Subject: Search rover for fire crews, first ten

Hello,

We are a start-up that helps fire crews practise searching buildings. We need a small wheeled search and rescue rover. It should follow a room's wall on either side, about 200 mm away, and look for people. Someone it finds must be able to press a call button, and it must then call the crew with sound and light. We want ten a year. The first must reach two fire stations this season, and we expect to move equipment about after every trial.

Our software runs on a Raspberry Pi 3 B+ (85 × 56 mm, holes on 58 × 49 mm) with a USB camera and a USB speaker. Please run everything at 5 V and 10 W, with four hours of searching on a charge from ordinary phone chargers.

It works indoors on dry, smooth floors, at 0.4 m/s or more. It has to cross floor strips 5 mm high, even from a standstill, and pass over loose debris 10 mm high between its wheels. With all its leads it must fit a kit box of 350 × 260 × 200 mm inside, and weigh no more than 1.6 kg.

People will be rough with it. Allow for a hand leaning near the middle of its platform with 100 N, a 30 N knock from the front on whatever holds the speaker, and a 60 N press on the call button. An instructor must be able to stop the wheels at once, even if the software has hung.

We can spend about 300 euros on each, parts and labour together. A small prototyping workshop will build them. It has no budget for moulds or dies, and one person assembles each rover with hand tools.

Kind regards

---

Positions are in mm from the floor under the middle of the axle: x to the rear, y to the right, z up.

**What the floor and the hands demand**

1. *Loads.* I plan on 1.4 kg, or 13.7 N, with the centre of mass about 39 mm behind the axle (an estimate). The caster touches the floor at x = 158, so it carries 13.7 × 39/158 = 3.4 N and each wheel 5.2 N. A 100 N hand at x = 30 adds 40 N to each wheel and 19 N to the caster: 46 N and 22 N in all. A 60 N press on the call button, at x = 82, is worse for the caster: 31 N more, or 35 N in all.

**Getting over a floor strip without losing speed**

2. *Two driven wheels and a caster.* Four driven wheels would grip better, but four motors at 1 A each need 4 A, and a phone-type power bank gives 2.4 A. Two motors also cost less, and the rover still turns on the spot.

3. *Hobby gearmotors at 47.4:1 with 65 mm wheels.* At 170 rpm this gives π × 65 × 170/60 = 0.58 m/s unloaded. Peak torque is 0.078 N m a wheel, so the pair pushes with 4.8 N. The caster needs 3 to 4 N over a 5 mm edge, trailing or leading. The driven wheels are the hard case. As they climb, some weight shifts to the caster, but the 4.7 N left on each wheel, on a 17.3 mm lever, still needs 0.081 N m. The same kind of gearmotor at 120:1 would climb, but would run at 0.23 m/s. At about 60:1 it would give 0.078 × 60/47.4 = 0.099 N m and 0.46 m/s unloaded, so the gearmotor must change to that. At the full 1.6 kg the climb needs 0.081 × 1.6/1.4 = 0.093 N m, so it must be tried at that weight.

4. *The plastic output shaft is too weak.* The wheel load acts 15 mm outside the start of the shaft's flats: 46 × 15/10.4 mm³ = 66 MPa, about the yield of acetal. The new gearmotor must have a steel shaft, and bearings for the 55 N of a hand over the axle.

**A frame that can change after each trial**

5. *Slotted 20 mm aluminium profile.* A one-piece printed chassis would have to be reprinted whenever a bracket moves. In a slot the bracket slides. The four lengths weigh 310 g. Profile of 30 mm, with about 2.25 times the section, would add 390 g and break the mass limit.

6. *Rails on top of the cross members.* The members lie at z = 24 to 44 and the rails at 44 to 64. Each gearbox fits under its rail, flush with the outer face, on a printed bracket in the inner slot. The bracket's 20 × 4.6 mm stem sees 46 × 38.3/70.5 mm³ = 25 MPa under the wheel load, and 30 MPa under 55 N; PETG yields at about 45 MPa.

7. *The caster stands behind the frame.* It is 48 mm high and the rear member's top is at 44, so it can't go underneath. A printed adapter sits astride the member and puts the pivot at x = 145. The roller then swings past the member with 2 mm to spare. Ahead of the axle nothing rests on the floor, and 8 N on the deck's front edge would tip the rover onto its nose. Two printed feet under the deck's front corners end 12 mm off the floor, level with the corner blocks, and catch it after about 10°. The weight then lies about 97 mm behind the feet, and the deck's edge 8.2 mm ahead of them.

**Fitting the equipment into the box**

8. *Deck of 156 × 160 × 6 mm black acrylic.* Under 100 N, a strip 60 mm wide over the 128 mm between the rails sees 9 MPa. At 3 mm thickness it would see 36 MPa, and roughly double that at the edge of a hole, which is near breaking. The thickness also takes threads, so screws from below need no nuts on top.

9. *The power banks are stacked.* Side by side, the banks, computer case and speaker cover about 27,000 mm², and the deck has 25,000. The 150 mm lower bank therefore rests with one end on the deck and the other on the computer's case, whose roof slopes at 12.5°. At that angle the network socket clears the roof by 0.4 mm; at 12° it would touch. The upper bank lies on the lower one. The speaker rests on a printed stand behind the rear member.

**Power that a starting motor can't pull down**

10. *Two banks.* Computer, camera, speaker and controller take 0.9 + 0.2 + 0.4 + 0.1 = 1.6 A. Two starting motors take 2 A more. One 2.4 A bank would drop out and reset the computer. The 10,000 mAh bank feeds the electronics and the 5,000 mAh bank the motors. The motor driver limits each motor to 1 A.

11. *The stop is a switch, not a command.* A red latching rocker behind the deck breaks the motor supply, so hung software can't keep the wheels turning.

**Seeing walls and people**

12. *Two ultrasonic rangefinders, one looking to each side,* sit on loops of tape, so that they can be re-aimed in seconds. They stand upright, so that a smooth wall meets the beam squarely. The beam is 15° wide, and a sensor that leans by more than half of that hears such a wall only close by. The camera sticks to the lower bank's front right corner, so its picture is rolled by 12.5° and the software has to turn it back.

13. *Leads.* The control board hangs under the deck's front, and its plugs end 3 mm behind the deck's edge. Two clips on the computer's case keep the controller's USB lead off the right tyre. Spare length is bundled at the front.

**Making ten a year without tooling**

- Rails and cross members: sawn profile. Only the cross members are drilled, for the corner bolts.
- Deck: laser-cut, then drilled and tapped.
- Brackets, lugs, front feet, corner blocks, adapter, stand, case and button pod: printed in PETG. All but the corner blocks and the case are laid so that their main load runs along the layers. Flanges under M5 × 10 screws are 4.6 mm thick, which fills the slot nut and leaves the screw 0.7 mm off the slot's floor.
- Control board: etched FR4 with a bought controller module soldered on.
- Motors, wheels, caster, banks, sensors and switches: bought.

**Assembly and service**

1. Screw each gearmotor to its bracket. Load the rail with slot nuts, then fit the bracket and two deck lugs.
2. Fit caster, lamp and stop switch to the adapter. Fix the adapter and corner blocks to the rear cross member.
3. Lay the rails on, square them against the blocks and bolt up from below. Add the front member.
4. Fit control board, button pod and front feet to the deck, and screw the deck on from below.
5. Fit the computer in its case, then the speaker stand, banks, speaker and camera. Tape them down.
6. Add the rangefinders and plug in the leads. Press the wheels on last.

For service, peel the tape and pull the lower bank off its hook-and-loop pad. The case screws are then free. The memory card comes out through a finger notch.

**Check against the brief**

- Wall at 200 mm: to be tested. The sensors lean by 0°, and a smooth wall can be heard up to half their 15° beam, or 7.5°. Nothing measures distance ahead.
- Finding people and calling the crew: to be tested; camera, button, speaker and alert lamps are fitted.
- Computer: met; the case fits the board and its holes.
- 5 V and 10 W: 5 V is met. On a level floor the estimates, 8 W for electronics and 2 W for motors, leave no margin to 10 W, so the draw must be measured. A start briefly takes about 18 W, a miss unless the buyer exempts starts; that has to be asked.
- Four hours: to be tested. At 85% conversion the larger bank gives 37 Wh × 0.85/8 W = 3.9 h with the speaker always sounding, and 5.2 h with it silent. So the speaker must stay silent until it calls, or the bank must grow. The motor bank gives 18.5 Wh × 0.85/2 W = 7.9 h. Both have micro-USB inlets for phone chargers.
- 0.4 m/s: not shown under load. As drawn, 0.58 m/s unloaded leaves 31% to lose. At 60:1 the 0.46 m/s leaves only 13%, so that speed is to be tested on the floor; if it falls short, a faster motor is needed.
- 5 mm strip: missed from a standstill, where about 4.5 mm is the limit at peak torque and 1.4 kg; the 60:1 gearmotor must mend that. With a run-up, to be tested.
- 10 mm debris: met on either side of the caster, where the corner blocks and front feet are lowest, at 12 mm. Missed in the caster's own track down the middle. Two casters, one behind each driven wheel, must replace it.
- Kit box: met as drawn; about 300 × 230 × 160 mm over the leads. Two casters in the wheels' tracks could swing wider than 260 mm, so their places must be worked out.
- 1.6 kg: not shown; the estimate as drawn is only 9% under, so it must be weighed, and again with the added parts. The first budget was 1.25 kg; the pieces add up to about 1.42 kg. The leads, roughly 1.8 m of USB lead at 16 g/m and 3.2 m of thin wire at 4 g/m, add about 0.04 kg, which makes 1.46 kg.
- 100 N lean: missed. The shafts are at yield with no margin, and a hand nearer the axle is worse. The case roof under the banks isn't sized for a hand either, and the lower bank spans 90 mm between deck and case with nothing under it. A stiff support under the bank's whole length must carry 100 N without bending a lithium cell; its thickness, and that of the roof it rests on, have to be worked out.
- 30 N knock: met; 30 × 55 mm on the stand's 167 mm³ at its screws is 10 MPa, or about 20 MPa at the holes' edges, against PETG's 45 MPa.
- 60 N press: met; at most about 24 MPa in the pod's top, under the same limit. Tipping there takes about 350 N at the caster's worst angle.
- Stop: the switch cuts the motor supply whatever the software does. There is no brake, so the distance it coasts is to be tested.
- 300 euros: not costed. Stock power banks and tool-free parts serve it. Parts and labour must be priced with the new gearmotor.
- Other weak spots: 8 N on the deck's front edge tips the rover forward until its front feet touch. A 100 N hand does so from 13.7 × 39/100 = 5 mm ahead of the axle. That is only 15 mm ahead of the deck's middle, so the buyer must say whether a lean may tip it. At the very edge the feet hold it up to about 13.7 × 97/8.2 = 162 N. About 20 N on a rear corner tips it too, and there the second caster must steady it. Loose leads hang some 50 mm ahead of the deck and can snag; they must be shortened or tied back.

**Open points**

- The new gearmotors, the two casters and the bank support are not in the model that follows yet.
- They hold up its release; the price holds up the order. Whether the first can still reach both fire stations this season has to be planned.
- The added parts must fit in the 140 g or so left.

design.py (build123d, millimetres) builds the pieces and their assembly, and ends with product, the parts list, where each made piece names the folder of its shop programs. Its other words: bodies: what moves as one, the first standing still; joins: how the copies of a body hold; joints: a tree, each at 0 in the pose drawn; flexible: thin and springy; couples: gears, screws, belts and cables; rolls: how it runs on the floor; cables: drawn only; order: each copy with the way it comes from, and how far; show: about six seconds of the product at work; along: threaded on before the wire is fixed; in_place: wound, tied or threaded where it sits; yearly: how many are made in a year; spec: the ratings, loads, sizes and flows of such a product; drives: what moves each axis. Part 1 of 3:

FILE: design.py
"""Search and rescue rover: two driven wheels and a caster under a slotted frame.

The origin lies on the floor under the middle of the axle. The front is -x, the left side -y.
"""

from math import acos, cos, pi, radians, sin, tan

from build123d import *


# ---------------------------------------------------------------- sizes

# Clearance holes
M25_CLEAR, M3_CLEAR, M5_CLEAR, M6_CLEAR = 3, 3.4, 5.5, 6.6

# Slotted profile 20 x 20, slot 6
PROFILE, PROFILE_R, PROFILE_CORE_D = 20, 1.5, 4.2
SLOT_MOUTH, SLOT_STEP_W, SLOT_STEP_H, SLOT_LIP = 6.2, 7.2, 0.5, 1.8
SLOT_W, SLOT_SHOULDER, SLOT_DEPTH, SLOT_FLOOR = 11, 3.4, 6.1, 5.6
NUT_L, NUT_W, NUT_NECK, NUT_TOP, NUT_BOTTOM = 10, 10, 5.8, 0.3, 5.3  # slot nut
NUT_BALL_D, NUT_BALL_X = 2, 3.7  # its sprung ball
TONGUE_W = 5.6  # printed tongue that lies in a slot

# Frame
CLEARANCE = 24
RAIL_L, RAIL_FRONT, RAIL_Y = 156, -32, 74
FRONT_X, REAR_X = -27, 100
CROSS_L = 2 * RAIL_Y + PROFILE
CROSS_Z = CLEARANCE + PROFILE / 2
RAIL_UNDER = CLEARANCE + PROFILE
RAIL_Z = RAIL_UNDER + PROFILE / 2
FLANGE = 4.6  # under an M5 x 10 screw, which then fills its slot nut and stays off the slot's floor
BOLT_BORE_D, LOCK_WASHER_D, LOCK_WASHER_T, WAVE_WASHER_T = 9.5, 9, 0.6, 0.5
BOLT_SEAT = PROFILE - SLOT_DEPTH
BLOCK_L, BLOCK_W, BLOCK_H, BLOCK_WALL, BLOCK_CHAMFER = 24, 18, 32, 3, 2
BLOCK_SCREW, BLOCK_ACCESS_D = 13, 10.5
BLOCK_X = REAR_X - PROFILE / 2

# Deck
DECK_L, DECK_W, DECK_T, DECK_FRONT = 156, 160, 6, -68
DECK_HOLE_D, DECK_MARGIN, DECK_ROW = 3.2, 6, 9
DECK_PORT_D, DECK_PORT_Y = 6.5, 65.5
DECK_UNDER = RAIL_UNDER + PROFILE
DECK_TOP = DECK_UNDER + DECK_T
ROW_X = [DECK_FRONT + DECK_MARGIN + k * (DECK_L - 2 * DECK_MARGIN) / (DECK_ROW - 1) for k in range(DECK_ROW)]
ROW_Y = [-RAIL_Y + k * 2 * RAIL_Y / (DECK_ROW - 1) for k in range(DECK_ROW)]
EDGE_HOLES = [(x, y) for x in ROW_X for y in ROW_Y if x in (ROW_X[0], ROW_X[-1]) or abs(y) == RAIL_Y]
DECK_PORTS = [(ROW_X[2], side * DECK_PORT_Y) for side in (-1, 1)]
# Four lugs on the rails' inner faces take the deck's screws from below, where nothing covers them
DECK_LUG_X, DECK_LUG_W, DECK_LUG_H, DECK_LUG_T, DECK_LUG_REACH, DECK_LUG_SCREW = (-10, 64), 15, 17, 4, 15.5, 11.5
DECK_SCREWS = [(x, side * (RAIL_Y - PROFILE / 2 - DECK_LUG_SCREW)) for side in (-1, 1) for x in DECK_LUG_X]
# Two feet under the deck's front corners catch the rover when it tips forward; they end level with the corner blocks
FOOT_L, FOOT_W, FOOT_D, FOOT_LIP, FOOT_H = 29, 9, 12, 2, DECK_UNDER - RAIL_UNDER + BLOCK_H
FOOT_SCREWS = [(ROW_X[1], side * RAIL_Y) for side in (-1, 1)]

# TT wheel
WHEEL_D, TYRE_W, WHEEL_Y = 65, 26, 100
AXLE_Z = WHEEL_D / 2
TREAD_DEPTH, TREAD_PITCHES, TYRE_WALL, TYRE_CROWN, TYRE_SHOULDER_R = 1, 20, 1.8, 0.7, 3
BEAD_W, BEAD_STRETCH = 2.5, 2
TREAD_BLOCKS = [  # corners of one pitch's blocks: round the tyre, across it
    [(-3.8, 7.6), (3.8, 7.6), (3.8, 12.4), (-3.8, 12.4)],
    [(-1, 0.7), (6.2, 1.2), (9, 6), (1.8, 5.8)],
    [(-3.2, -5.8), (4, -6), (1.2, -1.2), (-6, -0.7)],
    [(-8.8, -12.4), (-1.2, -12.4), (-1.2, -7.6), (-8.8, -7.6)],
]
RIM_D, RIM_W, RIM_WALL, RIM_STEP = 52, 25, 2.5, 1.5
RIM_RIB_H, RIM_RIB_W = 0.7, 1.5  # ribs behind the beads
SPOKES, SPOKE_ANGLE, SPOKE_TIP_W, SPOKE_ROOT_R, SPOKE_RECESS, SPOKE_DEPTH = 5, 64, 4.5, 10, 2, 7
WINDOW_ROOT_R, WINDOW_R, SPOKE_BLEND = 3, 0.9, 0.6
DISH_D, DISH_DEPTH, DIMPLE_D, DIMPLE_R = 15, 2.5, 2, 10.5
BOSS_D, HUB_GRIP = 10, 0.04

# TT gearmotor; x runs from the output shaft to the motor, z along the shaft toward the wheel
GEARBOX_NOSE, GEARBOX_END, GEARBOX_H, GEARBOX_W, GEARBOX_WALL, GEARBOX_R = -11.3, 25.7, 22.5, 18.8, 1.2, 4.5
CRADLE_END, CRADLE_W, TAB, TAB_T = 37, 17, 5, 2.6
LUG_X, LUG_L, LUG_W = 30.5, 2.5, 5
MOUNT_X, MOUNT_PITCH, MOUNT_D = 20.3, 17.5, 3.1
CASE_SCREW_X, CASE_SCREW_Y, CASE_SCREW_D, CASE_SCREW_L, CASE_SCREW_SEAT = 23.2, 5.4, 2, 12, 7.4
SHAFT_D, SHAFT_FLATS, SHAFT_END, FLATS_L = 5.4, 3.7, 18.4, 8
PIN_D, RUNNING = 2, 0.08
MODULE, BACKLASH, PRESSURE_ANGLE, SHIFT = 0.5, 0.05, 20, 0.3
MOTOR_PINION, CROWN, CROWN_PINION, IDLER, IDLER_PINION, THIRD, THIRD_PINION, OUTPUT = 8, 26, 9, 36, 17, 28, 14, 31
PIN_X = MODULE * (CROWN_PINION + IDLER) / 2
CROWN_Z, IDLER_Z, THIRD_Z, OUTPUT_Z = (-4.4, -2.9, 2.9), (-1, 1, 5.2), (3, 4.9, 7.9), (5.3, 7.9)  # faces of the wheels
END_PLAY, PINION_X, PINION_L = 0.1, 16.2, 5
CAN_X, CAN_L, CAN_D, CAN_FLATS, CAN_WALL, CAP_L, BUSH_D, BUSH_L = 26.2, 20, 20, 15, 0.5, 5, 6, 1.7
ROTOR_D, CORE_X, CORE_L, COMMUTATOR_D, COMMUTATOR_X = 12.6, 30.5, 10, 4, 44
STRAP_W, STRAP_T = 9, 0.8
MOTOR_END = CAN_X + CAN_L + CAP_L + BUSH_L
TERMINAL_X, TERMINAL_Y = CAN_X + CAN_L + 1.5, 5.5
MOTOR_Y = CROSS_L / 2 - GEARBOX_W / 2
BOSS_END = MOTOR_Y + SHAFT_END - FLATS_L - WHEEL_Y
TIE_X, TIE_W, TIE_T = 41.5, 2.5, 1
BRACKET_PITCH, BRACKET_STEM_W, BRACKET_HEAD_H, BRACKET_LEDGE = 28, 20, 16, 3
BRACKET_PAD = PROFILE - GEARBOX_W

# Caster with an M6 stem; it swings clear behind the rear cross member
ROLLER_D, ROLLER_W, ROLLER_EDGE, ROLLER_RIM, ROLLER_WEB, ROLLER_HUB_D, ROLLER_AXLE_D = 40, 16, 3, 3.5, 3, 10, 5
CASTER_H, TRAIL, CASTER_GAP, STEM_D, STEM_L = 48, 13, 2, 6, 16
RACE_D, RACE_FLATS, RACE_Z, KINGPIN_D, FORK_Z, FORK_T = 26, 22, 45.4, 8, 42.2, 1.2
CASTER_X = REAR_X + PROFILE / 2 + CASTER_GAP + ROLLER_D / 2 + TRAIL
# Its adapter sits astride the cross member, and has a bridge for the stop switch and the tail lamp
ADAPTER_T, ADAPTER_W, ADAPTER_PITCH, ADAPTER_LIP, ADAPTER_LIP_H, ADAPTER_PLAY, ADAPTER_TIP, ADAPTER_CHAMFER = 10, 26, 14, 3, 4, 0.15, 10, 7
ADAPTER_TOP = RAIL_UNDER + ADAPTER_T
BRIDGE_X, BRIDGE_TOP, BRIDGE_WALL, BRIDGE_T = (109, 136), 72, 2, 2
STEM_WASHER_T = 1.6

# KCD1 rocker switch in its window of 19.2 x 12.9, and a 5 mm lamp
STOP_X, STOP_WINDOW, STOP_BODY, STOP_BEZEL, STOP_ROCKER = 119, (19.2, 12.9), (19, 12.7, 11), (21, 15, 2), (15, 10)
STOP_TAG, STOP_TAG_PITCH, STOP_CATCH, STOP_THROW = (0.8, 4.8, 6), 7, 0.4, 22
LAMP_X, LAMP_D, LAMP_H, LAMP_FLANGE, LAMP_LEG_L = 130.5, 5, 8.6, (5.8, 1), 4

# Control board, hung face down under the front of the deck
BOARD_X, BOARD_Y, BOARD_T, BOARD_R, STANDOFF_H = (-66, -6), (-44, 60), 1.6, 2, 8
BOARD_NOTCH = (-19, 47.5)  # the corner that is cut away for a deck lug
BOARD_REAR_SCREW_X, BOARD_LEFT_SCREW_Y = -12.5, -24
BOARD_SCREWS = [(ROW_X[0], ROW_Y[-2]), (BOARD_REAR_SCREW_X, 21.5), (BOARD_REAR_SCREW_X, BOARD_LEFT_SCREW_Y), (-48, BOARD_LEFT_SCREW_Y)]
BOARD_FACE = DECK_UNDER - STANDOFF_H - BOARD_T
# Every plug ends behind the deck's front edge, so that the deck takes a bump
FRONT_MOUTH_X = -63
FRONT_SOCKET_Y = {"button": -39, "left range": -29.5, "supply": -15, "left motor": -2, "right range": 8}
REAR_SOCKET_Y = {"stop": -13, "tail lamp": -3, "right motor": 10}
# Arduino Nano: two rows of 15 pins at 2.54, 15.24 apart; its programming header hangs behind the front cross member
NANO_L, NANO_W, NANO_T, NANO_STAND, NANO_ROWS, NANO_PINS, NANO_HOLE = 43.2, 17.8, 1.6, 2.5, 15.24, 15, 1
NANO_PIN_1_X, NANO_Y, HEADER_H = -12, 37.5, 8.5
# JST side-entry sockets: pitch, height, depth of the shroud, from the mouth to the legs, depth in all, hole for a leg, grams a pole
PH = {"name": "PH", "pitch": 2, "h": 4.8, "shroud": 5.8, "legs": 6.3, "depth": 7.6, "hole": 0.75, "grams": 0.06}
XH = {"name": "XH", "pitch": 2.5, "h": 6.1, "shroud": 7, "legs": 9.2, "depth": 11.5, "hole": 1, "grams": 0.12}
SHROUD_WALL, KEY_W, LEG_D, LEG_L, PLUG_OUT = 0.5, 1.6, 0.6, 3.4, 2
# series, poles and the sockets of each kind
CONNECTORS = {"Two-pole": (PH, 2, ("left motor", "right motor", "button", "tail lamp")), "Four-pole": (PH, 4, ("left range", "right range")),
              "Supply": (XH, 2, ("supply", "stop"))}

# Raspberry Pi 3 B+ (holes 58 x 49) and its case
PI_AT, PI_L, PI_W, PI_T, PI_MARGIN, PI_PITCH = (-6, 20), 85, 56, 1.4, 3.5, (58, 49)
PI_HOLES = [(PI_MARGIN + i * PI_PITCH[0], PI_MARGIN + j * PI_PITCH[1]) for i in (0, 1) for j in (0, 1)]
PI_USB_Y, PI_USB_Z, PI_LAN_Y, PI_PORT_FACE = (29, 47), (4, 12.3), 10.25, 87
PI_POWER_X, PI_HDMI_X, PI_AUDIO_X = 10.6, 32, 53.5
CASE_WALL, CASE_GAP, CASE_SKIN, TRAY_H, POST_D, CASE_SEAT = 2, 1, 1.6, 3.4, 6, 15
CASE_JOINT = 0.4  # between the walls of tray and lid, so that the screws clamp through the posts
POWER_WINDOW = 12
CARD_WINDOW, CARD_WINDOW_H, CARD_UNDERCUT = 32, 15, 4  # a finger notch, in which the card stands free
CARD_L, CARD_W, CARD_T, CARD_OUT, HOLDER_SKIN = 15, 11, 0.8, 2.5, 0.25  # microSD
CLIP_X, CLIP_W, CLIP_Z, CLIP_BORE, CLIP_NECK, CLIP_FINGER = (7, 72), 6, 18, 4, 2.8, 3  # hold a lead clear of the right tyre
CLIP_Y = PI_W + CASE_GAP + CASE_WALL + CLIP_BORE / 2 + 0.5
VENTS, VENT_W, VENT_H, VENT_PITCH = 8, 2.5, 12, 5.5
PAD_AT, PAD_L, PAD_W, PAD_T = (28, 124), 50, 20, 1.2  # each half of the hook-and-loop pad in the lid's roof, placed along the slope
CASE_SCREWS = [(PI_AT[0] + x, PI_AT[1] + y) for x, y in PI_HOLES]
USB_A, USB_MINI, USB_MICRO = (12, 4.5), (6.8, 3), (6.9, 1.9)  # plug sections to USB 2.0
USB_DEPTH, MINI_DEPTH, MICRO_DEPTH, SOCKET_SKIN = 9, 6.5, 4, 0.45
PLUG_L, MICRO_PLUG_L, MINI_TAIL_L, MINI_GRIP, PLUG_GRIP = 26, 19, 15, (9, 7), 0.02

# The stack: the lower bank leans on the computer's case, and the rest lies on that slope
SLOPE, SLOPE_Y = 12.5, -73
LOWER_X, LOWER_W, LOWER_L, LOWER_T, LOWER_CORNER, LOWER_EDGE = -10, 82, 150, 16, 8, 4
LOWER_PORTS = (22, 60)
UPPER_AT, UPPER_TURN, UPPER_W, UPPER_L, UPPER_T, UPPER_CORNER, UPPER_EDGE = (1.5, 72), -15, 70, 96, 13, 9, 2.5
UPPER_PORT, UPPER_INLET, UPPER_LEAD = 29, 52, 20
BANK_WALL, BANK_SEAM, PANEL_INSET, PANEL_SEAM_W = 1.2, 0.3, 5, 0.5
BANK_BAY, BANK_BOARD_T, BANK_POST_X, BANK_SCREW_D, BANK_SCREW_L, BANK_SCREW_ROOM = 20, 1, 11, 2, 2.5, 0.6  # bay and posts for the board
SPEAKER_L, SPEAKER_W, SPEAKER_EDGE, SPEAKER_Y, SPEAKER_WALL = 84, 32, 6, 29, 1.5
SPEAKER_SEAM_X, SPEAKER_SEAM_W = 9.5, 0.6
SPEAKER_DRIVER_D, SPEAKER_DRIVER_PITCH = 20, 42
STAND_Y, STAND_PITCH, STAND_FOOT_W, STAND_W, STAND_T = 41, 18, 34, 21, FLANGE + 2
SHELF_Y, SHELF_W, SHELF_L, SHELF_T = 14, 48, 25, 4
POST_Y = STAND_Y + (STAND_W - STAND_FOOT_W) / 2
WEBCAM_Y, WEBCAM_L, WEBCAM_D, WEBCAM_LENS_Y, WEBCAM_LENS_D = 130, 36, 20, 25, 8
SLOPE_Z = DECK_TOP - LOWER_EDGE * (sin(radians(SLOPE)) + cos(radians(SLOPE)) - 1)

# Call button
POD_X, POD_Y, POD_FRONT, POD_H, POD_TOP_W, POD_BASE_W, POD_WALL = ROW_X[-1], ROW_Y[2], 7.6, 22, 16, 28, 2
POD_FOOT, POD_FOOT_T = ROW_Y[1] - ROW_Y[0], 5
BUTTON_D, BUTTON_NECK, BUTTON_L, BUTTON_TRAVEL, BUTTON_NUT_H, PLUNGER_D = 7, 5, 10, 1.5, 1.8, 4

# HC-SR04 rangefinder; y runs up the board, z the way it looks
RANGER_L, RANGER_H, RANGER_T, RANGER_HOLES = 45, 20, 1.6, (41, 16.5)
TRANSDUCER_D, TRANSDUCER_H, TRANSDUCER_PITCH, TRANSDUCER_MOUTH = 16, 12, 26, 12.8
CHIP_T, PIN_PITCH, PIN_W, PIN_BACK, PIN_ROOT, JUMPER_Y, JUMPER_L = 1.5, 2.54, 0.64, 5.4, 8.5, 12, 14
SOLDER_TIP, RESISTOR, RESISTOR_X, RESISTOR_Y = 1.2, (0.8, 1.6, 0.5), (7.5, 10.5, 13.5, 16.5), 7.5  # 0603 parts along the board's back
RANGER_X, LEFT_RANGER, RIGHT_RANGER = -44, (-44.5, 87, 0), (69, 92, 0)  # y, z and backward lean; upright, they meet a smooth wall squarely

# Tape
TAPE_T, ROLL_L, FRONT_ROLL_L, END_TAPE_X, END_TAPE_W, END_TAPE_L = 0.3, 50, 54, -2, 58, 42
HANK_AT, HANK_LEAN, HANK_TAPE_L, HANK_PITCH = (-80, 28, 56), 34, 26, 3.4  # the band round the four strands of the hank
DRAPE_FOOT = [[(-50, 3), (-63, 46)], [(-17, 8), (-59, 45)]]  # on the deck
DRAPE_SPAN = [  # rows across the tape, up the front of the stack
    [(-15, -3, 84), (-25, 9, 85), (-31, 21, 84), (-43, 34, 85), (-51, 45, 85)],
    [(-13, -12, 99), (-20, 1, 102), (-22, 15, 101), (-33, 30, 102), (-39, 44, 101)],
    [(-5, -12, 110), (-9, 1, 112), (-18, 14, 118), (-21, 28, 117), (-25, 43, 118)],
    [(1, -9, 115), (0, 5, 120), (0, 19, 123), (-1, 34, 127), (-3, 49, 131)],
]
DRAPE_TOP = [[(3, 9), (3, 88)], [(62, 68), (62, 102)], [(74.6, 72), (74.6, 105)], [(96, 76), (96, 106)]]  # on the upper bank and the speaker

# Ways of the leads between their ends; a jumper has its pin and colour first
LEFT_JUMPERS = [
    (0, "#f2f2f2", [(-53, -12, 110), (-68, 4, 114), (-80, 15, 109), (-93, 22, 100), (-98, 21, 91), (-95, 11, 84), (-89, -5, 75), (-84, -20, 60), (-78, -31, 53)]),
    (1, "#128c8c", [(-50, -12, 108), (-58, -1, 110), (-72, 9, 111), (-88, 16, 111), (-98, 17, 102), (-98, 9, 92), (-92, -7, 73), (-85, -20, 57), (-78, -29, 52)]),
    (2, "#1553b8", [(-48, -12, 106), (-57, 1, 107), (-72, 11, 108), (-86, 19, 108), (-95, 20, 100), (-95, 12, 89), (-89, -3, 69), (-83, -19, 56), (-77, -27, 52)]),
    (3, "#1553b8", [(-44, -13, 112), (-52, 2, 117), (-63, 13, 118), (-77, 23, 110), (-92, 27, 98), (-101, 26, 90), (-101, 18, 84), (-94, 5, 76), (-87, -7, 64),
                    (-82, -18, 54), (-76, -25, 52)]),
]
RIGHT_JUMPERS = [
    (3, "#128c7c", [(-57, 57, 134), (-72, 54, 148), (-83, 50, 152), (-94, 44, 147), (-99, 40, 136), (-95, 34, 120), (-89, 24, 98), (-84, 18, 74), (-76, 12, 55)]),
    (2, "#f2f2f2", [(-54, 57, 131), (-72, 54, 141), (-88, 48, 136), (-101, 40, 126), (-108, 32, 112), (-111, 24, 93), (-104, 16, 75), (-85, 10, 56)]),
    (1, "#9a9aa0", [(-53, 58, 130), (-72, 56, 139), (-87, 50, 131), (-92, 44, 118), (-91, 33, 100), (-88, 18, 79), (-79, 8, 56)]),
    (0, "#2a2a2a", [(-51, 59, 130), (-72, 56, 142), (-89, 50, 136), (-102, 42, 125), (-109, 33, 111), (-112, 25, 92), (-105, 14, 74), (-85, 6, 56)]),
]
# the left motor's pair hangs in two loops at the front, and runs back between the control board and the cross member
YELLOW_LOOP = [(-78, -1, 56), (-90, -6, 57), (-95, -16, 53), (-89, -26, 48), (-75, -31, 46), (-60, -32, 46), (-40, -33, 46), (-14, -35, 46), (10, -44, 42)]
GREEN_LOOP = [(-80, -4, 50), (-93, -11, 40), (-95, -24, 33), (-87, -36, 29), (-76, -42, 35), (-67, -39, 43), (-56, -35, 46), (-40, -35, 46), (-14, -37, 46), (10, -45, 36)]
# lower bank to the computer
COMPUTER_LEAD = [(62, 113, 120), (88, 112, 118), (114, 96, 100), (122, 74, 78), (110, 56, 68), (96, 42, 69), (93, 20, 73), (82, 1, 74), (50, -8, 74), (19, -10, 74)]
# upper bank to the control board: down between the right rangefinder's cans, clear of their beams, and into the hank at the front
SUPPLY_LEAD = [(44, 90, 129), (26, 99, 128), (-5, 97, 129), (-24, 94, 126), (-38, 85, 120), (-44, 80, 109), (-44, 82, 97), (-45, 86, 86),
               (-55, 88, 78), (-72, 83, 80), (-85, 66, 90), (-96, 48, 95), (-99, 35, 89)]
SUPPLY_LEAD_END = [(-72, 22, 40), (-70, 8, 32), (-75, -7, 33), (-82, -15, 42), (-77, -15, 51)]
# computer to the Nano: through the two clips on the case, past the stack and into the hank
NANO_LEAD_REAR = [(119, 57, 79), (119, 75, 82), (100, 82, 87)]
NANO_LEAD = [(-10, 77, 91), (-15, 66, 99), (-19, 56, 103), (-30, 51, 107), (-39, 49, 115), (-50, 46, 119), (-64, 42, 119), (-92, 36, 123), (-109, 30, 125), (-118, 28, 116),
             (-115, 28, 104), (-105, 27, 89)]
HANK_LOW_LOOP = [(-76, 20, 38), (-69, 13, 26), (-58, 13, 24), (-55, 20, 31), (-66, 28, 39)]
HANK_HIGH_LOOP = [(-101, 32, 98), (-107, 36, 112), (-116, 38, 110), (-113, 36, 96), (-104, 32, 86)]
NANO_LEAD_END = [(-76, 38, 43), (-75, 54, 40), (-70, 66, 43), (-61, 64, 48)]
# the stop switch's two wires and the tail lamp's pair, between the deck and the rear cross member
STOP_WIRES = [[(40, -16, 52), (88, -18, 53), (108, -20, 56), (STOP_X - 2, -16, 58)], [(40, -6, 49), (88, 14, 50), (108, 18, 53), (STOP_X - 2, 16, 58)]]
LAMP_WIRE = [(40, 4, 54), (88, 17, 57), (112, 20, 61), (126, 19, 60), (LAMP_X, 10, 58)]
# webcam and speaker to the computer, coiled behind the stack
TWIST_AT, TWIST_D, TWIST_WIRE = (16, 93, 132), 3.4, 1.2
WEBCAM_LEAD = [(-21, 82, 146), (-18, 85, 156), (-8, 86, 158), (-2, 87, 147), (2, 91, 136), (12, 93, 132), TWIST_AT, (20, 93, 132), (31, 100, 129), (41, 111, 129),
               (62, 114, 129), (95, 110, 124), (120, 100, 106), (129, 82, 90), (121, 69, 87)]
SPEAKER_LEAD = [(114, 96, 120), (100, 106, 126), (70, 106, 132), (40, 104, 131), (24, 104, 118), (40, 112, 104), (80, 108, 96), (112, 96, 88), (127, 80, 80), (121, 68, 79)]

# ---------------------------------------------------------------- places

CORNER, BOTTOM = (Align.MIN, Align.MIN, Align.MIN), (Align.CENTER, Align.CENTER, Align.MIN)
FACING = {"+z": Rot(0, 0, 0), "-z": Rot(180, 0, 0), "-y": Rot(90, 0, 0), "+y": Rot(-90, 0, 0), "+x": Rot(0, 90, 0), "-x": Rot(0, -90, 0)}
ALONG_Y = Rot(0, 0, 90)
STACK = Pos(0, SLOPE_Y, SLOPE_Z) * Rot(SLOPE, 0, 0)
LOWER = STACK * Pos(LOWER_X, 0, 0)
UPPER = STACK * Pos(*UPPER_AT, LOWER_T) * Rot(0, 0, UPPER_TURN)
SPEAKER = UPPER * Pos(UPPER_W + SPEAKER_W / 2, SPEAKER_Y + SPEAKER_L / 2, SPEAKER_W / 2 - LOWER_T)
WEBCAM = LOWER * Pos(0, WEBCAM_Y, LOWER_T)
CASE = Pos(*PI_AT, DECK_TOP)
COMPUTER = CASE * Pos(0, 0, TRAY_H + PI_T)
CASTER = Pos(CASTER_X, 0, 0)
STOP = Pos(STOP_X, 0, BRIDGE_TOP) * ALONG_Y
LAMP = Pos(LAMP_X, 0, BRIDGE_TOP - BRIDGE_T - LAMP_FLANGE[1])
HANK = Pos(*HANK_AT) * Rot(0, -HANK_LEAN, 0)
BUTTON = Pos(POD_X, POD_Y, DECK_TOP + POD_H - POD_WALL)
MOTORS = [Pos(0, -MOTOR_Y, AXLE_Z) * FACING["-y"], Pos(0, MOTOR_Y, AXLE_Z) * FACING["+y"]]
WHEELS = [Pos(0, -WHEEL_Y, AXLE_Z) * FACING["-y"], Pos(0, WHEEL_Y, AXLE_Z) * FACING["+y"]]
RANGERS = [Pos(RANGER_X, y, z) * Rot(0, 0, turn) * Rot(90 - lean, 0, 0) for (y, z, lean), turn in ((LEFT_RANGER, 0), (RIGHT_RANGER, 180))]
HEADER_X = [(k - 1.5) * PIN_PITCH for k in range(4)]
HALF_TURNS = (Rot(0, 0, 0), Rot(180, 0, 0))

# Each M5 joint: the place on the profile's face, with z pointing out of it and x along the slot
CORNER_SEATS = [Pos(x, side * RAIL_Y, RAIL_UNDER) * FACING["-z"] for side in (-1, 1) for x in (FRONT_X, REAR_X)]
BRACKET_SEATS = [Pos(MOUNT_X + k * BRACKET_PITCH / 2, side * (RAIL_Y - PROFILE / 2), RAIL_Z) * FACING[way] for side, way in ((-1, "+y"), (1, "-y")) for k in (-1, 1)]
BLOCK_TOP_SEATS = [Pos(BLOCK_X - BLOCK_SCREW, side * RAIL_Y, RAIL_UNDER) * FACING["-z"] for side in (-1, 1)]
BLOCK_BACK_SEATS = [Pos(BLOCK_X, side * RAIL_Y, CROSS_Z) * FACING["-x"] * ALONG_Y for side in (-1, 1)]
STAND_SEATS = [Pos(REAR_X + PROFILE / 2, STAND_Y + k * STAND_PITCH / 2, CROSS_Z) * FACING["+x"] * ALONG_Y for k in (-1, 1)]
ADAPTER_SEATS = [Pos(REAR_X, side * ADAPTER_PITCH / 2, RAIL_UNDER) * ALONG_Y for side in (-1, 1)]
LUG_SEATS = [Pos(x, side * (RAIL_Y - PROFILE / 2), RAIL_Z) * Rot(0, 0, 90 - 90 * side) * FACING["-y"] for side in (-1, 1) for x in DECK_LUG_X]
FLANGE_SEATS = BRACKET_SEATS + BLOCK_TOP_SEATS + BLOCK_BACK_SEATS

# Plugs: the mouth of each socket, with z pointing out of it and x across it
USB_SEATS = [COMPUTER * Pos(PI_PORT_FACE, PI_USB_Y[i], PI_USB_Z[j]) * FACING["+x"] * ALONG_Y for i, j in ((0, 0), (1, 0), (1, 1))]
LOWER_SOCKETS = [LOWER * Pos(x, LOWER_L, LOWER_T / 2) * FACING["+y"] for x in LOWER_PORTS]
POWER_SEAT = COMPUTER * Pos(PI_POWER_X, -1, 1.4) * FACING["-y"]
CARD_SEAT = COMPUTER * Pos(2, PI_W / 2, -PI_T - CARD_T / 2 - HOLDER_SKIN) * FACING["-x"] * ALONG_Y

# The control board, and the mouth of each socket on it, with x pointing in
BOARD = Pos(0, 0, BOARD_FACE + BOARD_T) * FACING["-z"]
MOUTHS = {**{name: Pos(FRONT_MOUTH_X, y, BOARD_FACE) * FACING["-z"] for name, y in FRONT_SOCKET_Y.items()},
          **{name: Pos(BOARD_X[1], y, BOARD_FACE) * Rot(0, 180, 0) for name, y in REAR_SOCKET_Y.items()}}
NANO = Pos(NANO_PIN_1_X - (NANO_PINS - 1) * PIN_PITCH / 2, NANO_Y, BOARD_FACE - NANO_STAND) * FACING["-z"]
NANO_LEGS = [((k - (NANO_PINS - 1) / 2) * PIN_PITCH, y) for k in range(NANO_PINS) for y in (-NANO_ROWS / 2, NANO_ROWS / 2)]
NANO_SEAT = NANO * Pos(-NANO_L / 2 - 1.5, 0, NANO_T + USB_MINI[1] / 2 + SOCKET_SKIN) * FACING["-x"] * ALONG_Y


def point(place, x=0, y=0, z=0):
    """A point of a placed piece, in the rover's coordinates."""
    return tuple((place * Pos(x, y, z)).position)


def way(place, x=0, y=0, z=1):
    """A direction of a placed piece, in the rover's coordinates."""
    return tuple(Vector(point(place, x, y, z)) - place.position)


def slope_height(y):
    """Height of the plane that the lower bank and the speaker lie on."""
    return SLOPE_Z + (y - SLOPE_Y) * tan(radians(SLOPE))


def slab(x, y, z, mode=Mode.ADD):
    """Adds or cuts a box between two values on each axis."""
    with Locations((min(x), min(y), min(z))):
        Box(abs(x[1] - x[0]), abs(y[1] - y[0]), abs(z[1] - z[0]), align=CORNER, mode=mode)


def rod(d, span, places=((0, 0),), plane=Plane.XY, mode=Mode.ADD):
    """Adds or cuts cylinders that stand square to a plane, between two heights over it."""
    with Locations(*[plane.location * Pos(u, v, min(span)) for u, v in places]):
        Cylinder(d / 2, abs(span[1] - span[0]), align=BOTTOM, mode=mode)


def hole(d, span, places=((0, 0),), plane=Plane.XY):
    rod(d, span, places, plane, Mode.SUBTRACT)


def both(half):
    return (-half, half)


def flatted(d, across):
    """A circle with two flats, which lie along x."""
    with BuildSketch() as section:
        Circle(d / 2)
        Rectangle(d, across, mode=Mode.INTERSECT)
    return section.sketch


# ---------------------------------------------------------------- frame


def profile_section():
    half = PROFILE / 2
    flank = [(SLOT_STEP_W, 0), (SLOT_STEP_W, SLOT_STEP_H), (SLOT_MOUTH, SLOT_STEP_H), (SLOT_MOUTH, SLOT_LIP), (SLOT_W, SLOT_LIP), (SLOT_W, SLOT_SHOULDER), (SLOT_FLOOR, SLOT_DEPTH)]
    slot = [(-w / 2, half - depth) for w, depth in flank] + [(w / 2, half - depth) for w, depth in reversed(flank)]
    with BuildSketch() as section:
        RectangleRounded(PROFILE, PROFILE, PROFILE_R)
        with PolarLocations(0, 4):
            Polygon(*slot, align=None, mode=Mode.SUBTRACT)
        Circle(PROFILE_CORE_D / 2, mode=Mode.SUBTRACT)
    return section.sketch


def make_side_rail():
    with BuildPart() as rail:
        extrude(Plane.YZ * profile_section(), RAIL_L)
    return rail.part


def make_cross_member():
    with BuildPart() as member:
        extrude(Plane.XZ * profile_section(), CROSS_L / 2, both=True)
        # the corner bolts are sunk to the slot's floor, so that they clamp the solid core
        bolts = [(0, y) for y in both(RAIL_Y)]
        hole(M5_CLEAR, both(PROFILE / 2), bolts)
        hole(BOLT_BORE_D, (-PROFILE / 2, SLOT_DEPTH - PROFILE / 2), bolts)
    return member.part


def make_corner_block():
    """Squares the frame in the angle between rail and rear cross member."""
    with BuildPart() as block:
        slab((-BLOCK_L, 0), both(BLOCK_W / 2), (-BLOCK_H, 0))
        chamfer(block.edges().filter_by(Axis.Y).group_by(Axis.Z)[0], BLOCK_CHAMFER)
        # open from below, with a way in for the rear screw
        slab((BLOCK_WALL - BLOCK_L, -FLANGE), both(BLOCK_W / 2 - BLOCK_WALL), (-BLOCK_H, -FLANGE), Mode.SUBTRACT)
        hole(M5_CLEAR, (-FLANGE, 0), [(-BLOCK_SCREW, 0)])
        hole(M5_CLEAR, (-FLANGE, 0), [(0, -PROFILE / 2)], Plane.YZ)
        hole(BLOCK_ACCESS_D, (-BLOCK_L, BLOCK_WALL - BLOCK_L), [(0, -PROFILE / 2)], Plane.YZ)
    return block.part


def make_motor_bracket():
    """Hangs from the rail's inner slot. y is up from the axle, z toward the wheel."""
    slot_y, seat_y = RAIL_Z - AXLE_Z, -GEARBOX_H / 2 - 0.2
    with BuildPart() as bracket:
        with BuildSketch(Plane.XY.offset(-FLANGE)) as plate:
            with Locations((0, slot_y)):
                Rectangle(BRACKET_PITCH + BRACKET_HEAD_H, BRACKET_HEAD_H)
            with Locations((0, seat_y - BRACKET_LEDGE)):
                Rectangle(BRACKET_STEM_W, slot_y - seat_y, align=(Align.CENTER, Align.MIN))
            fillet(plate.vertices().group_by(Axis.Y)[1] + plate.vertices().group_by(Axis.Y)[2], 3)
        extrude(amount=FLANGE)
        slab(both(BRACKET_STEM_W / 2), (seat_y, GEARBOX_H / 2 - 0.2), (0, BRACKET_PAD))
        # a ledge that locates the gearbox, and a tongue that locates the bracket in the slot
        slab(both(BRACKET_STEM_W / 2), (seat_y - BRACKET_LEDGE, seat_y), (0, BRACKET_PAD + BRACKET_LEDGE))
        slab(both((BRACKET_PITCH - NUT_L) / 2 - 1), (slot_y - TONGUE_W / 2, slot_y + TONGUE_W / 2), (0, SLOT_LIP - 0.2))
        chamfer(bracket.faces().filter_by(Axis.Z).sort_by(Axis.Z)[-2].edges(), 0.4)
        hole(M5_CLEAR, (-FLANGE, 0), [(x, slot_y) for x in both(BRACKET_PITCH / 2)])
        hole(M3_CLEAR, (-FLANGE, BRACKET_PAD), [(0, y) for y in both(MOUNT_PITCH / 2)])
    return bracket.part


def make_caster_adapter():
    """x = 0 is the middle of the rear cross member, and z = 0 its top."""
    seat, pivot, step = PROFILE / 2 + ADAPTER_PLAY, CASTER_X - REAR_X, CASTER_H - RAIL_UNDER
    lip, race, tip = seat + ADAPTER_LIP, pivot - RACE_D / 2 - CASTER_GAP, pivot + ADAPTER_TIP
    front, rear, top = BRIDGE_X[0] - REAR_X, BRIDGE_X[1] - REAR_X, BRIDGE_TOP - RAIL_UNDER
    with BuildPart() as adapter:
        with BuildSketch(Plane.XZ) as side:
            Polygon((-lip, -ADAPTER_LIP_H), (-seat, -ADAPTER_LIP_H), (-seat, 0), (seat, 0), (seat, -ADAPTER_LIP_H), (lip, -ADAPTER_LIP_H), (lip + ADAPTER_LIP_H, 0),
                    (race - step, 0), (race, step), (tip, step), (tip, ADAPTER_T), (rear, ADAPTER_T), (rear, top), (front, top), (front, ADAPTER_T), (-lip, ADAPTER_T), align=None)
            chamfer([v for v in side.vertices().group_by(Axis.Y)[0] if abs(v.X) < lip], 0.8)
            fillet(side.vertices().group_by(Axis.Y)[-1], 1.5)
            with Locations(((front + rear) / 2, ADAPTER_T)):
                Rectangle(rear - front - 2 * BRIDGE_WALL, top - BRIDGE_T - ADAPTER_T, align=(Align.CENTER, Align.MIN), mode=Mode.SUBTRACT)
        extrude(amount=ADAPTER_W / 2, both=True)
        chamfer(adapter.edges().filter_by(Axis.Z).group_by(Axis.X)[-1], ADAPTER_CHAMFER)
        hole(M5_CLEAR, (0, ADAPTER_T), [(0, y) for y in both(ADAPTER_PITCH / 2)])
        hole(M6_CLEAR, (step, ADAPTER_T), [(pivot, 0)])
        slab([STOP_X - REAR_X + x for x in both(STOP_WINDOW[1] / 2)], both(STOP_WINDOW[0] / 2), (top - BRIDGE_T, top), Mode.SUBTRACT)
        hole(LAMP_D + 0.2, (top - BRIDGE_T, top), [(LAMP_X - REAR_X, 0)])
    return adapter.part


def make_deck_lug():
    """z points out of the rail's inner face, and y up from its slot."""
    top = PROFILE / 2
    with BuildPart() as lug:
        slab(both(DECK_LUG_W / 2), (top - DECK_LUG_H, top), (0, FLANGE))
        slab(both(DECK_LUG_W / 2), (top - DECK_LUG_T, top), (0, DECK_LUG_REACH))
        # a tongue beside the slot nut keeps it level
        slab((-DECK_LUG_W / 2, -NUT_L / 2 - 0.3), both(TONGUE_W / 2), (0.2 - SLOT_LIP, 0))
        chamfer(lug.faces().sort_by(Axis.Z)[0].edges().filter_by(Axis.X), 0.4)
        hole(M5_CLEAR, (0, FLANGE))
        hole(M3_CLEAR, (-top, DECK_LUG_T - top), [(0, DECK_LUG_SCREW)], Plane.XZ)
    return lug.part


def make_front_foot():
    """x = 0 is the deck's front edge, and z = 0 its underside."""
    with BuildPart() as foot:
        # the lip in front of the deck's edge keeps the foot square on its one screw
        with BuildSketch(Plane.XZ):
            Polygon((-FOOT_LIP, -FOOT_H), (FOOT_D, -FOOT_H), (FOOT_D, -2 * DECK_LUG_T), (FOOT_D + DECK_LUG_T, -DECK_LUG_T), (FOOT_L, -DECK_LUG_T), (FOOT_L, 0),
                    (-ADAPTER_PLAY, 0), (-ADAPTER_PLAY, 2 * FOOT_LIP), (-FOOT_LIP, 2 * FOOT_LIP), align=None)
        extrude(amount=FOOT_W / 2, both=True)
        hole(M3_CLEAR, (-DECK_LUG_T, 0), [(ROW_X[1] - DECK_FRONT, 0)])
    return foot.part


def make_deck():
    with BuildPart() as deck:
        slab((DECK_FRONT, DECK_FRONT + DECK_L), both(DECK_W / 2), (0, DECK_T))
        hole(DECK_HOLE_D, (0, DECK_T), sorted({*EDGE_HOLES, *BOARD_SCREWS} - {*FOOT_SCREWS}))
        hole(DECK_PORT_D, (0, DECK_T), DECK_PORTS)
        hole(2.5, (0, DECK_T), CASE_SCREWS)  # tapped M2.5
        hole(3, (0, DECK_T), DECK_SCREWS + FOOT_SCREWS)  # tapped M3
    return deck.part


# ---------------------------------------------------------------- wheel (bought)


def make_wheel_hub():
    """Five-spoke hub; z points outward."""
    r, face, inner = RIM_D / 2, RIM_W / 2 - SPOKE_RECESS, RIM_D / 2 - RIM_WALL - RIM_STEP
    back, boss_end = face - SPOKE_DEPTH, BOSS_END
    half_pitch = pi / SPOKES
    tip = Vector(inner, SPOKE_TIP_W / 2).rotate(Axis.Z, -180 / SPOKES)
    with BuildPart() as hub:
        with BuildSketch(Plane.XZ):
            with BuildLine():
                dish = RadiusArc((0, face - 1 - DISH_DEPTH), (DISH_D / 2, face - 1), -DISH_D)
                Polyline(dish @ 1, (inner, face), (r - RIM_WALL, face), (r - RIM_WALL, RIM_W / 2 - 0.5), (r - RIM_WALL + 0.5, RIM_W / 2),
                         (r - 0.5, RIM_W / 2), (r, RIM_W / 2 - 0.5), (r, 0.5 - RIM_W / 2), (r - 0.5, -RIM_W / 2), (r - RIM_WALL, -RIM_W / 2),
                         (r - RIM_WALL, back), (BOSS_D / 2 + 2, back), (BOSS_D / 2, back - 2), (BOSS_D / 2, boss_end), (0, boss_end), dish @ 0)
            make_face()
            with Locations(*[(r, z) for z in both(TYRE_W / 2 - BEAD_W - RIM_RIB_W)]):
                Ellipse(RIM_RIB_H, RIM_RIB_W / 2)
        revolve(axis=Axis.Z)
        with BuildSketch() as window:
            Polygon((SPOKE_ROOT_R, 0), (tip.X, tip.Y), (inner / cos(half_pitch), 0), (tip.X, -tip.Y), align=None)
            Circle(inner - 0.1, mode=Mode.INTERSECT)
            root, *tips = window.vertices().sort_by(Axis.X)[:3]
            fillet(tips, WINDOW_R)
            fillet(root, WINDOW_ROOT_R)
        with BuildSketch():
            with PolarLocations(0, SPOKES, SPOKE_ANGLE + 180 / SPOKES):
                add(window.sketch)
        extrude(amount=RIM_W / 2, mode=Mode.SUBTRACT)
        star = hub.faces().filter_by(GeomType.CONE).sort_by(SortBy.AREA)[-1]
        fillet([edge for rim in star.inner_wires() if len(rim.edges()) > 1 for edge in rim.edges()], SPOKE_BLEND)
        with Locations((0, 0, face - 1.8)), PolarLocations(DIMPLE_R, SPOKES, SPOKE_ANGLE):
            Cylinder(DIMPLE_D / 2, 2, align=BOTTOM, mode=Mode.SUBTRACT)
        # socket for the TT shaft, 5.4 with flats at 3.7, and its lead-in
        extrude(Plane.XY.offset(boss_end) * flatted(SHAFT_D - HUB_GRIP, SHAFT_FLATS - HUB_GRIP), FLATS_L + 0.5, mode=Mode.SUBTRACT)
        chamfer(hub.faces().sort_by(Axis.Z)[0].edges(), 0.4)
    return hub.part


def tyre_section(r, half_w, shoulder):
    """Half the section of a crowned drum of radius r, out from the axis."""
    with BuildSketch(Plane.XZ) as section:
        with BuildLine():
            crown = ThreePointArc((r - TYRE_CROWN, -half_w), (r, 0), (r - TYRE_CROWN, half_w))
            Polyline(crown @ 1, (0, half_w), (0, -half_w), crown @ 0)
        make_face()
        fillet(section.vertices().group_by(Axis.X)[-1], shoulder)
    return section.sketch


def tyre_room():
    """The air between the beads and under the tread."""
    with BuildPart() as room:
        revolve(tyre_section(AXLE_Z - TREAD_DEPTH - TYRE_WALL, TYRE_W / 2 - BEAD_W, 1), Axis.Z)
        rod(RIM_D - BEAD_STRETCH, both(TYRE_W / 2))
    return room.part


def tyre_skin():
    planes = [Plane(Rot(0, 0, 360 * (k + 0.25) / TREAD_PITCHES) * Plane.YZ.offset(AXLE_Z - 4).location) for k in range(TREAD_PITCHES)]
    with BuildSketch() as pitch:
        for corners in TREAD_BLOCKS:
            Polygon(*corners, align=None)
    with BuildPart() as skin:
        extrude([plane * block for plane in planes for block in pitch.faces()], 5, clean=False)
        revolve(tyre_section(AXLE_Z, TYRE_W / 2, TYRE_SHOULDER_R), Axis.Z, mode=Mode.INTERSECT)
        revolve(tyre_section(AXLE_Z - TREAD_DEPTH, TYRE_W / 2, TYRE_SHOULDER_R - 0.5), Axis.Z)
    return skin.part


def make_tyre():
    with BuildPart() as tyre:
        add(tyre_skin())
        add(tyre_room(), mode=Mode.SUBTRACT)
    return tyre.part


# ---------------------------------------------------------------- gearmotor (bought


def gear(teeth, first, shift=0):
    """An involute wheel with a tooth at the angle first."""
    pitch_r, alpha = MODULE * teeth / 2, radians(PRESSURE_ANGLE)
    base_r, root_r, tip_r = pitch_r * cos(alpha), pitch_r - MODULE * (1.25 - shift), pitch_r + MODULE * (0.9 + shift)

    def flank(r, side):
        roll = acos(min(base_r / r, 1))
        half = (pi / 2 + 2 * shift * tan(alpha) - BACKLASH / MODULE) / teeth + tan(alpha) - alpha - tan(roll) + roll
        return (r * cos(half), side * r * sin(half))

    start = max(base_r, root_r - 0.05)
    radii = (start, (start + tip_r) / 2, tip_r)
    with BuildSketch() as tooth:
        with BuildLine():
            right, left = ThreePointArc(*[flank(r, -1) for r in radii]), ThreePointArc(*[flank(r, 1) for r in radii])
            Line(right @ 1, left @ 1)
            Polyline(left @ 0, (0, 0), right @ 0)
        make_face()
    with BuildSketch() as wheel:
        Circle(root_r)
        with PolarLocations(0, teeth, first):
            add(tooth.sketch)
    return wheel.sketch


def toothed(teeth, span, first, shift=0):
    extrude(Plane.XY.offset(span[0]) * gear(teeth, first, shift), span[1] - span[0], dir=(0, 0, 1))


def along_motor(section, start, end, mode=Mode.ADD):
    extrude(Plane.YZ.offset(start) * section, end - start, dir=(1, 0, 0), mode=mode)


def gear_case(side):
    """The half of the case toward the wheel (1) or toward the bracket (-1)."""
    outside, inside = side * GEARBOX_W / 2, side * (GEARBOX_W / 2 - GEARBOX_WALL)
    mounts = [(MOUNT_X, y) for y in both(MOUNT_PITCH / 2)]
    screws = [(CASE_SCREW_X, y) for y in both(CASE_SCREW_Y)]
    shaft_boss, pin_boss = (OUTPUT_Z[1] + END_PLAY, THIRD_Z[2] + END_PLAY) if side > 0 else (IDLER_Z[0] - END_PLAY, CROWN_Z[0] - END_PLAY)
    with BuildPart() as case:
        with BuildSketch() as outline:
            with Locations((GEARBOX_NOSE, 0)):
                Rectangle(GEARBOX_END - GEARBOX_NOSE, GEARBOX_H, align=(Align.MIN, Align.CENTER))
            fillet(outline.vertices().group_by(Axis.X)[0], GEARBOX_R)
        extrude(amount=outside)
        with BuildSketch():
            add(outline.sketch)
            offset(amount=-GEARBOX_WALL)
            with Locations(*mounts, *screws):
                Circle(2.4, mode=Mode.SUBTRACT)
        extrude(amount=inside, mode=Mode.SUBTRACT)
        along_motor(flatted(GEARBOX_H - 0.3, CRADLE_W), GEARBOX_END, CRADLE_END)
        slab((GEARBOX_END, CRADLE_END), both(GEARBOX_H), (0, -outside), Mode.SUBTRACT)
        along_motor(flatted(CAN_D, CAN_FLATS), CAN_X, CRADLE_END, Mode.SUBTRACT)
        hole(BUSH_D, (CAN_X - BUSH_L - 0.5, CAN_X), plane=Plane.YZ)
        slab((LUG_X, LUG_X + LUG_L), both(LUG_W / 2), (side * CRADLE_W / 2, side * (CRADLE_W / 2 + STRAP_T)))
        slab((GEARBOX_NOSE - TAB, GEARBOX_NOSE), both(TAB / 2), (0, side * TAB_T / 2))
        rod(SHAFT_D + 1.6, (shaft_boss, inside))
        rod(PIN_D + 2, (pin_boss, inside), [(PIN_X, 0)])
        hole(SHAFT_D + RUNNING, (0, outside))
        hole(PIN_D, (0, outside - side * 0.5), [(PIN_X, 0)])
        hole(MOUNT_D, (0, outside), mounts)
        hole(2.8, (0, outside), [(GEARBOX_NOSE - TAB / 2, 0)])
        hole(CASE_SCREW_D + (0.2 if side > 0 else 0), (0, side * CASE_SCREW_SEAT), screws)
        if side > 0:
            hole(3.7, (CASE_SCREW_SEAT, outside), screws)
    return case.part


def make_gear_case_outer():
    return gear_case(1)


def make_gear_case_inner():
    return gear_case(-1)


def make_gear_pin():
    with BuildPart() as pin:
        rod(PIN_D, both(GEARBOX_W / 2 - 0.5))
    return pin.part


def make_output_shaft():
    with BuildPart() as shaft:
        rod(SHAFT_D, both(SHAFT_END))
        for end in (-1, 1):
            for side in (-1, 1):
                slab(both(SHAFT_D), (side * SHAFT_FLATS / 2, side * SHAFT_D), (end * (SHAFT_END - FLATS_L), end * SHAFT_END), Mode.SUBTRACT)
        toothed(OUTPUT, OUTPUT_Z, 180 / OUTPUT, -SHIFT)
    return shaft.part


def make_third_gear():
    with BuildPart() as wheel:
        toothed(THIRD, THIRD_Z[:2], 180)
        toothed(THIRD_PINION, THIRD_Z[1:], 180, SHIFT)
        hole(PIN_D + RUNNING, THIRD_Z[::2])
    return wheel.part


def make_idler_gear():
    with BuildPart() as wheel:
        toothed(IDLER, IDLER_Z[:2], 180 / IDLER, -SHIFT)
        toothed(IDLER_PINION, IDLER_Z[1:], 180 / IDLER_PINION)
        hole(SHAFT_D + RUNNING, IDLER_Z[::2])
    return wheel.part


def make_crown_gear():
    pitch_r, tip_z = MODULE * CROWN / 2, MODULE * (0.7 - MOTOR_PINION / 2)
    with BuildPart() as tooth:
        with BuildSketch(Plane.YZ.offset(pitch_r)):
            Polygon((-0.55, CROWN_Z[1]), (0.55, CROWN_Z[1]), (0.1, tip_z), (-0.1, tip_z), align=None)
        extrude(amount=MODULE, both=True)
    with BuildPart() as wheel:
        rod(2 * (pitch_r + 0.6), CROWN_Z[:2])
        with PolarLocations(0, CROWN, 180 / CROWN):
            add(tooth.part)
        toothed(CROWN_PINION, CROWN_Z[1:], 180, SHIFT)
        hole(PIN_D + RUNNING, CROWN_Z[::2])
    return wheel.part


def make_motor_pinion():
    with BuildPart() as pinion:
        along_motor(gear(MOTOR_PINION, -90), PINION_X, PINION_X + PINION_L)
        hole(PIN_D, (PINION_X, PINION_X + PINION_L), plane=Plane.YZ)
    return pinion.part


def rotor_poles():
    with BuildSketch() as lamination:
        Circle(ROTOR_D / 2)
        Circle(ROTOR_D / 2 - 1, mode=Mode.SUBTRACT)
        with PolarLocations(ROTOR_D / 2, 3, 60):
            Rectangle(4, 2, mode=Mode.SUBTRACT)
        with PolarLocations(ROTOR_D / 4 - 0.25, 3):
            Rectangle(ROTOR_D / 2 - 0.5, 1.8)
        Circle(2)
    return lamination.sketch


def make_rotor():
    """Shaft, three-pole core and commutator."""
    with BuildPart() as rotor:
        rod(PIN_D, (PINION_X, MOTOR_END - 0.3), plane=Plane.YZ)
        along_motor(rotor_poles(), CORE_X, CORE_X + CORE_L)
        rod(3, (CAN_X + CAN_WALL + END_PLAY, CORE_X), plane=Plane.YZ)
        rod(COMMUTATOR_D, (COMMUTATOR_X, CAN_X + CAN_L + CAP_L - 1 - END_PLAY), plane=Plane.YZ)
    return rotor.part


def make_rotor_coil():
    with BuildPart() as coil:
        with BuildSketch(Plane.XZ.offset(-2.2)):
            with Locations((CORE_X + CORE_L / 2, 0)):
                RectangleRounded(CORE_L + 3.6, 5, 1.6)
                Rectangle(CORE_L, 1.8, mode=Mode.SUBTRACT)
        extrude(amount=-2.4)
    return coil.part


def make_motor_can():
    with BuildPart() as can:
        along_motor(flatted(CAN_D, CAN_FLATS), CAN_X, CAN_X + CAN_L)
        along_motor(flatted(CAN_D - 2 * CAN_WALL, CAN_FLATS - 2 * CAN_WALL), CAN_X + CAN_WALL, CAN_X + CAN_L, Mode.SUBTRACT)
        rod(BUSH_D, (CAN_X - BUSH_L, CAN_X), plane=Plane.YZ)
        hole(PIN_D + RUNNING, (CAN_X - BUSH_L, CAN_X + CAN_WALL), plane=Plane.YZ)
    return can.part


def make_motor_magnet():
    with BuildSketch() as arc:
        add(flatted(CAN_D - 2 * CAN_WALL, CAN_FLATS - 3))
        Circle(ROTOR_D / 2 + 0.4, mode=Mode.SUBTRACT)
        Rectangle(CAN_D, CAN_D, align=(Align.MIN, Align.CENTER), mode=Mode.INTERSECT)
    with BuildPart() as magnet:
        along_motor(arc.sketch, CORE_X - 1, CORE_X + CORE_L + 1)
    return magnet.part


def make_motor_brush():
    """A leaf that lies on the commutator; its tail is the solder tag."""
    leaf = COMMUTATOR_D / 2
    with BuildSketch() as strip:
        Polygon((leaf, 2), (leaf, -3), (TERMINAL_Y - 0.15, -5), (TERMINAL_Y - 0.15, -10),
                (TERMINAL_Y + 0.15, -10), (TERMINAL_Y + 0.15, -4.8), (leaf + 0.3, -2.8), (leaf + 0.3, 2), align=None)
    with BuildPart() as brush:
        extrude(Plane.YZ * strip.sketch, 1, both=True)
    return brush.part

def make_motor_cap():
    start = CAN_X + CAN_L
    with BuildPart() as cap:
        along_motor(flatted(CAN_D, CAN_FLATS), start, start + CAP_L)
        along_motor(flatted(CAN_D - 2, CAN_FLATS - 2), start, start + CAP_L - 1, Mode.SUBTRACT)
        rod(BUSH_D + 3, (start + CAP_L, MOTOR_END), plane=Plane.YZ)
        hole(PIN_D + RUNNING, (start, MOTOR_END), plane=Plane.YZ)
        for y in both(TERMINAL_Y):
            slab((TERMINAL_X - 1, TERMINAL_X + 1), (y - 0.15, y + 0.15), (-CAN_FLATS, -5), Mode.SUBTRACT)
    return cap.part


def make_motor_strap():
    with BuildPart() as strap:
        slab((LUG_X - 2, MOTOR_END + STRAP_T), both(STRAP_W / 2), both(CRADLE_W / 2 + STRAP_T))
        fillet(strap.edges().filter_by(Axis.Y).group_by(Axis.X)[-1], 2)
        with BuildSketch(Plane.XZ):
            with Locations((MOTOR_END, 0)):
                RectangleRounded(CAN_X + CAN_L, CRADLE_W, 2 - STRAP_T, align=(Align.MAX, Align.CENTER))
        extrude(amount=STRAP_W, both=True, mode=Mode.SUBTRACT)
        slab((LUG_X, LUG_X + LUG_L), both(LUG_W / 2), both(CRADLE_W), Mode.SUBTRACT)
    return strap.part


# ---------------------------------------------------------------- caster (bought


def make_caster_plate():
    """The upper race with its spanner flats, the stem and the kingpin."""
    with BuildPart() as plate:
        extrude(Plane.XY.offset(RACE_Z) * flatted(RACE_D, RACE_FLATS), CASTER_H - RACE_Z)
        rod(STEM_D, (CASTER_H, CASTER_H + STEM_L))
        chamfer(plate.edges().sort_by(Axis.Z)[-1], 0.6)
        rod(KINGPIN_D, (FORK_Z - 0.05, RACE_Z))
        rod(KINGPIN_D + 3, (FORK_Z - 1, FORK_Z - 0.05))
    return plate.part


def make_caster_fork():
    inside, axle, root = ROLLER_W / 2 + 0.2, (TRAIL, ROLLER_D / 2), 8.5
    with BuildPart() as fork:
        with BuildSketch(Plane.XZ) as cheek:
            Polygon((-root, FORK_Z), (TRAIL - 3, axle[1] - 7), (TRAIL + 8, axle[1] - 3), (root, FORK_Z), align=None)
            fillet(cheek.vertices().sort_by(Axis.Y)[:2], 4)
        extrude(amount=inside + FORK_T, both=True)
        slab(both(RACE_D), both(inside), (0, FORK_Z), Mode.SUBTRACT)
        rod(RACE_D, (FORK_Z, RACE_Z - 0.05))
        hole(KINGPIN_D + RUNNING, (FORK_Z, RACE_Z))
        rod(ROLLER_AXLE_D, both(inside), [axle], Plane.XZ)
        for side in (-1, 1):
            rod(ROLLER_AXLE_D + 3, (side * (inside + FORK_T), side * (inside + 2 * FORK_T)), [axle], Plane.XZ)
    return fork.part


def make_caster_roller():
    with BuildPart() as roller:
        Cylinder(ROLLER_D / 2, ROLLER_W)
        fillet(roller.edges().filter_by(GeomType.CIRCLE), ROLLER_EDGE)
        for side in (-1, 1):
            hole(ROLLER_D - 2 * ROLLER_RIM, (side * ROLLER_WEB / 2, side * ROLLER_W))
        rod(ROLLER_HUB_D, both(ROLLER_W / 2))
        Hole((ROLLER_AXLE_D + RUNNING) / 2)
    return roller.part


# ---------------------------------------------------------------- stop switch and tail lamp (bought


def make_stop_switch():
    """z = 0 is the panel's face; a catch at each end springs out under the panel."""
    (length, width, depth), (tag_t, tag_w, tag_l) = STOP_BODY, STOP_TAG
    end, catch = length / 2, STOP_WINDOW[0] / 2 + STOP_CATCH
    with BuildPart() as switch:
        slab(both(end), both(width / 2), (-depth, 0))
        for side in (-1, 1):
            slab((side * (end - 1.5), side * end), both(width / 2), (1.5 - depth, 0), Mode.SUBTRACT)
            with BuildSketch(Plane.XZ):
                Polygon(*[(side * x, z) for x, z in ((end - 0.7, -depth), (end, -depth), (end, -6), (catch, -BRIDGE_T - 0.5), (catch, -BRIDGE_T), (end - 0.7, -BRIDGE_T))][::side], align=None)
            extrude(amount=2.5, both=True)
        with BuildSketch():
            RectangleRounded(*STOP_BEZEL[:2], 0.8)
        extrude(amount=STOP_BEZEL[2])
        slab(both(STOP_ROCKER[0] / 2 + 0.1), both(STOP_ROCKER[1] / 2 + 0.1), (-6, STOP_BEZEL[2]), Mode.SUBTRACT)
        hole(2 + RUNNING, both(width / 2), plane=Plane.XZ)
        for x in both(STOP_TAG_PITCH / 2):
            slab((x - tag_t / 2, x + tag_t / 2), both(tag_w / 2), (-depth - tag_l, -depth))
    return switch.part


def make_stop_rocker():
    """Switched on."""
    with BuildPart() as rocker:
        with BuildSketch(Plane.XZ):
            Circle(STOP_ROCKER[0] / 2)
            Polygon((-9, 0), (9, -3.5), (9, 2.2), (0, 2.2), (-9, 5.8), align=None, mode=Mode.INTERSECT)
        extrude(amount=STOP_ROCKER[1] / 2, both=True)
        rod(2, both(STOP_BODY[1] / 2), plane=Plane.XZ)
    return rocker.part
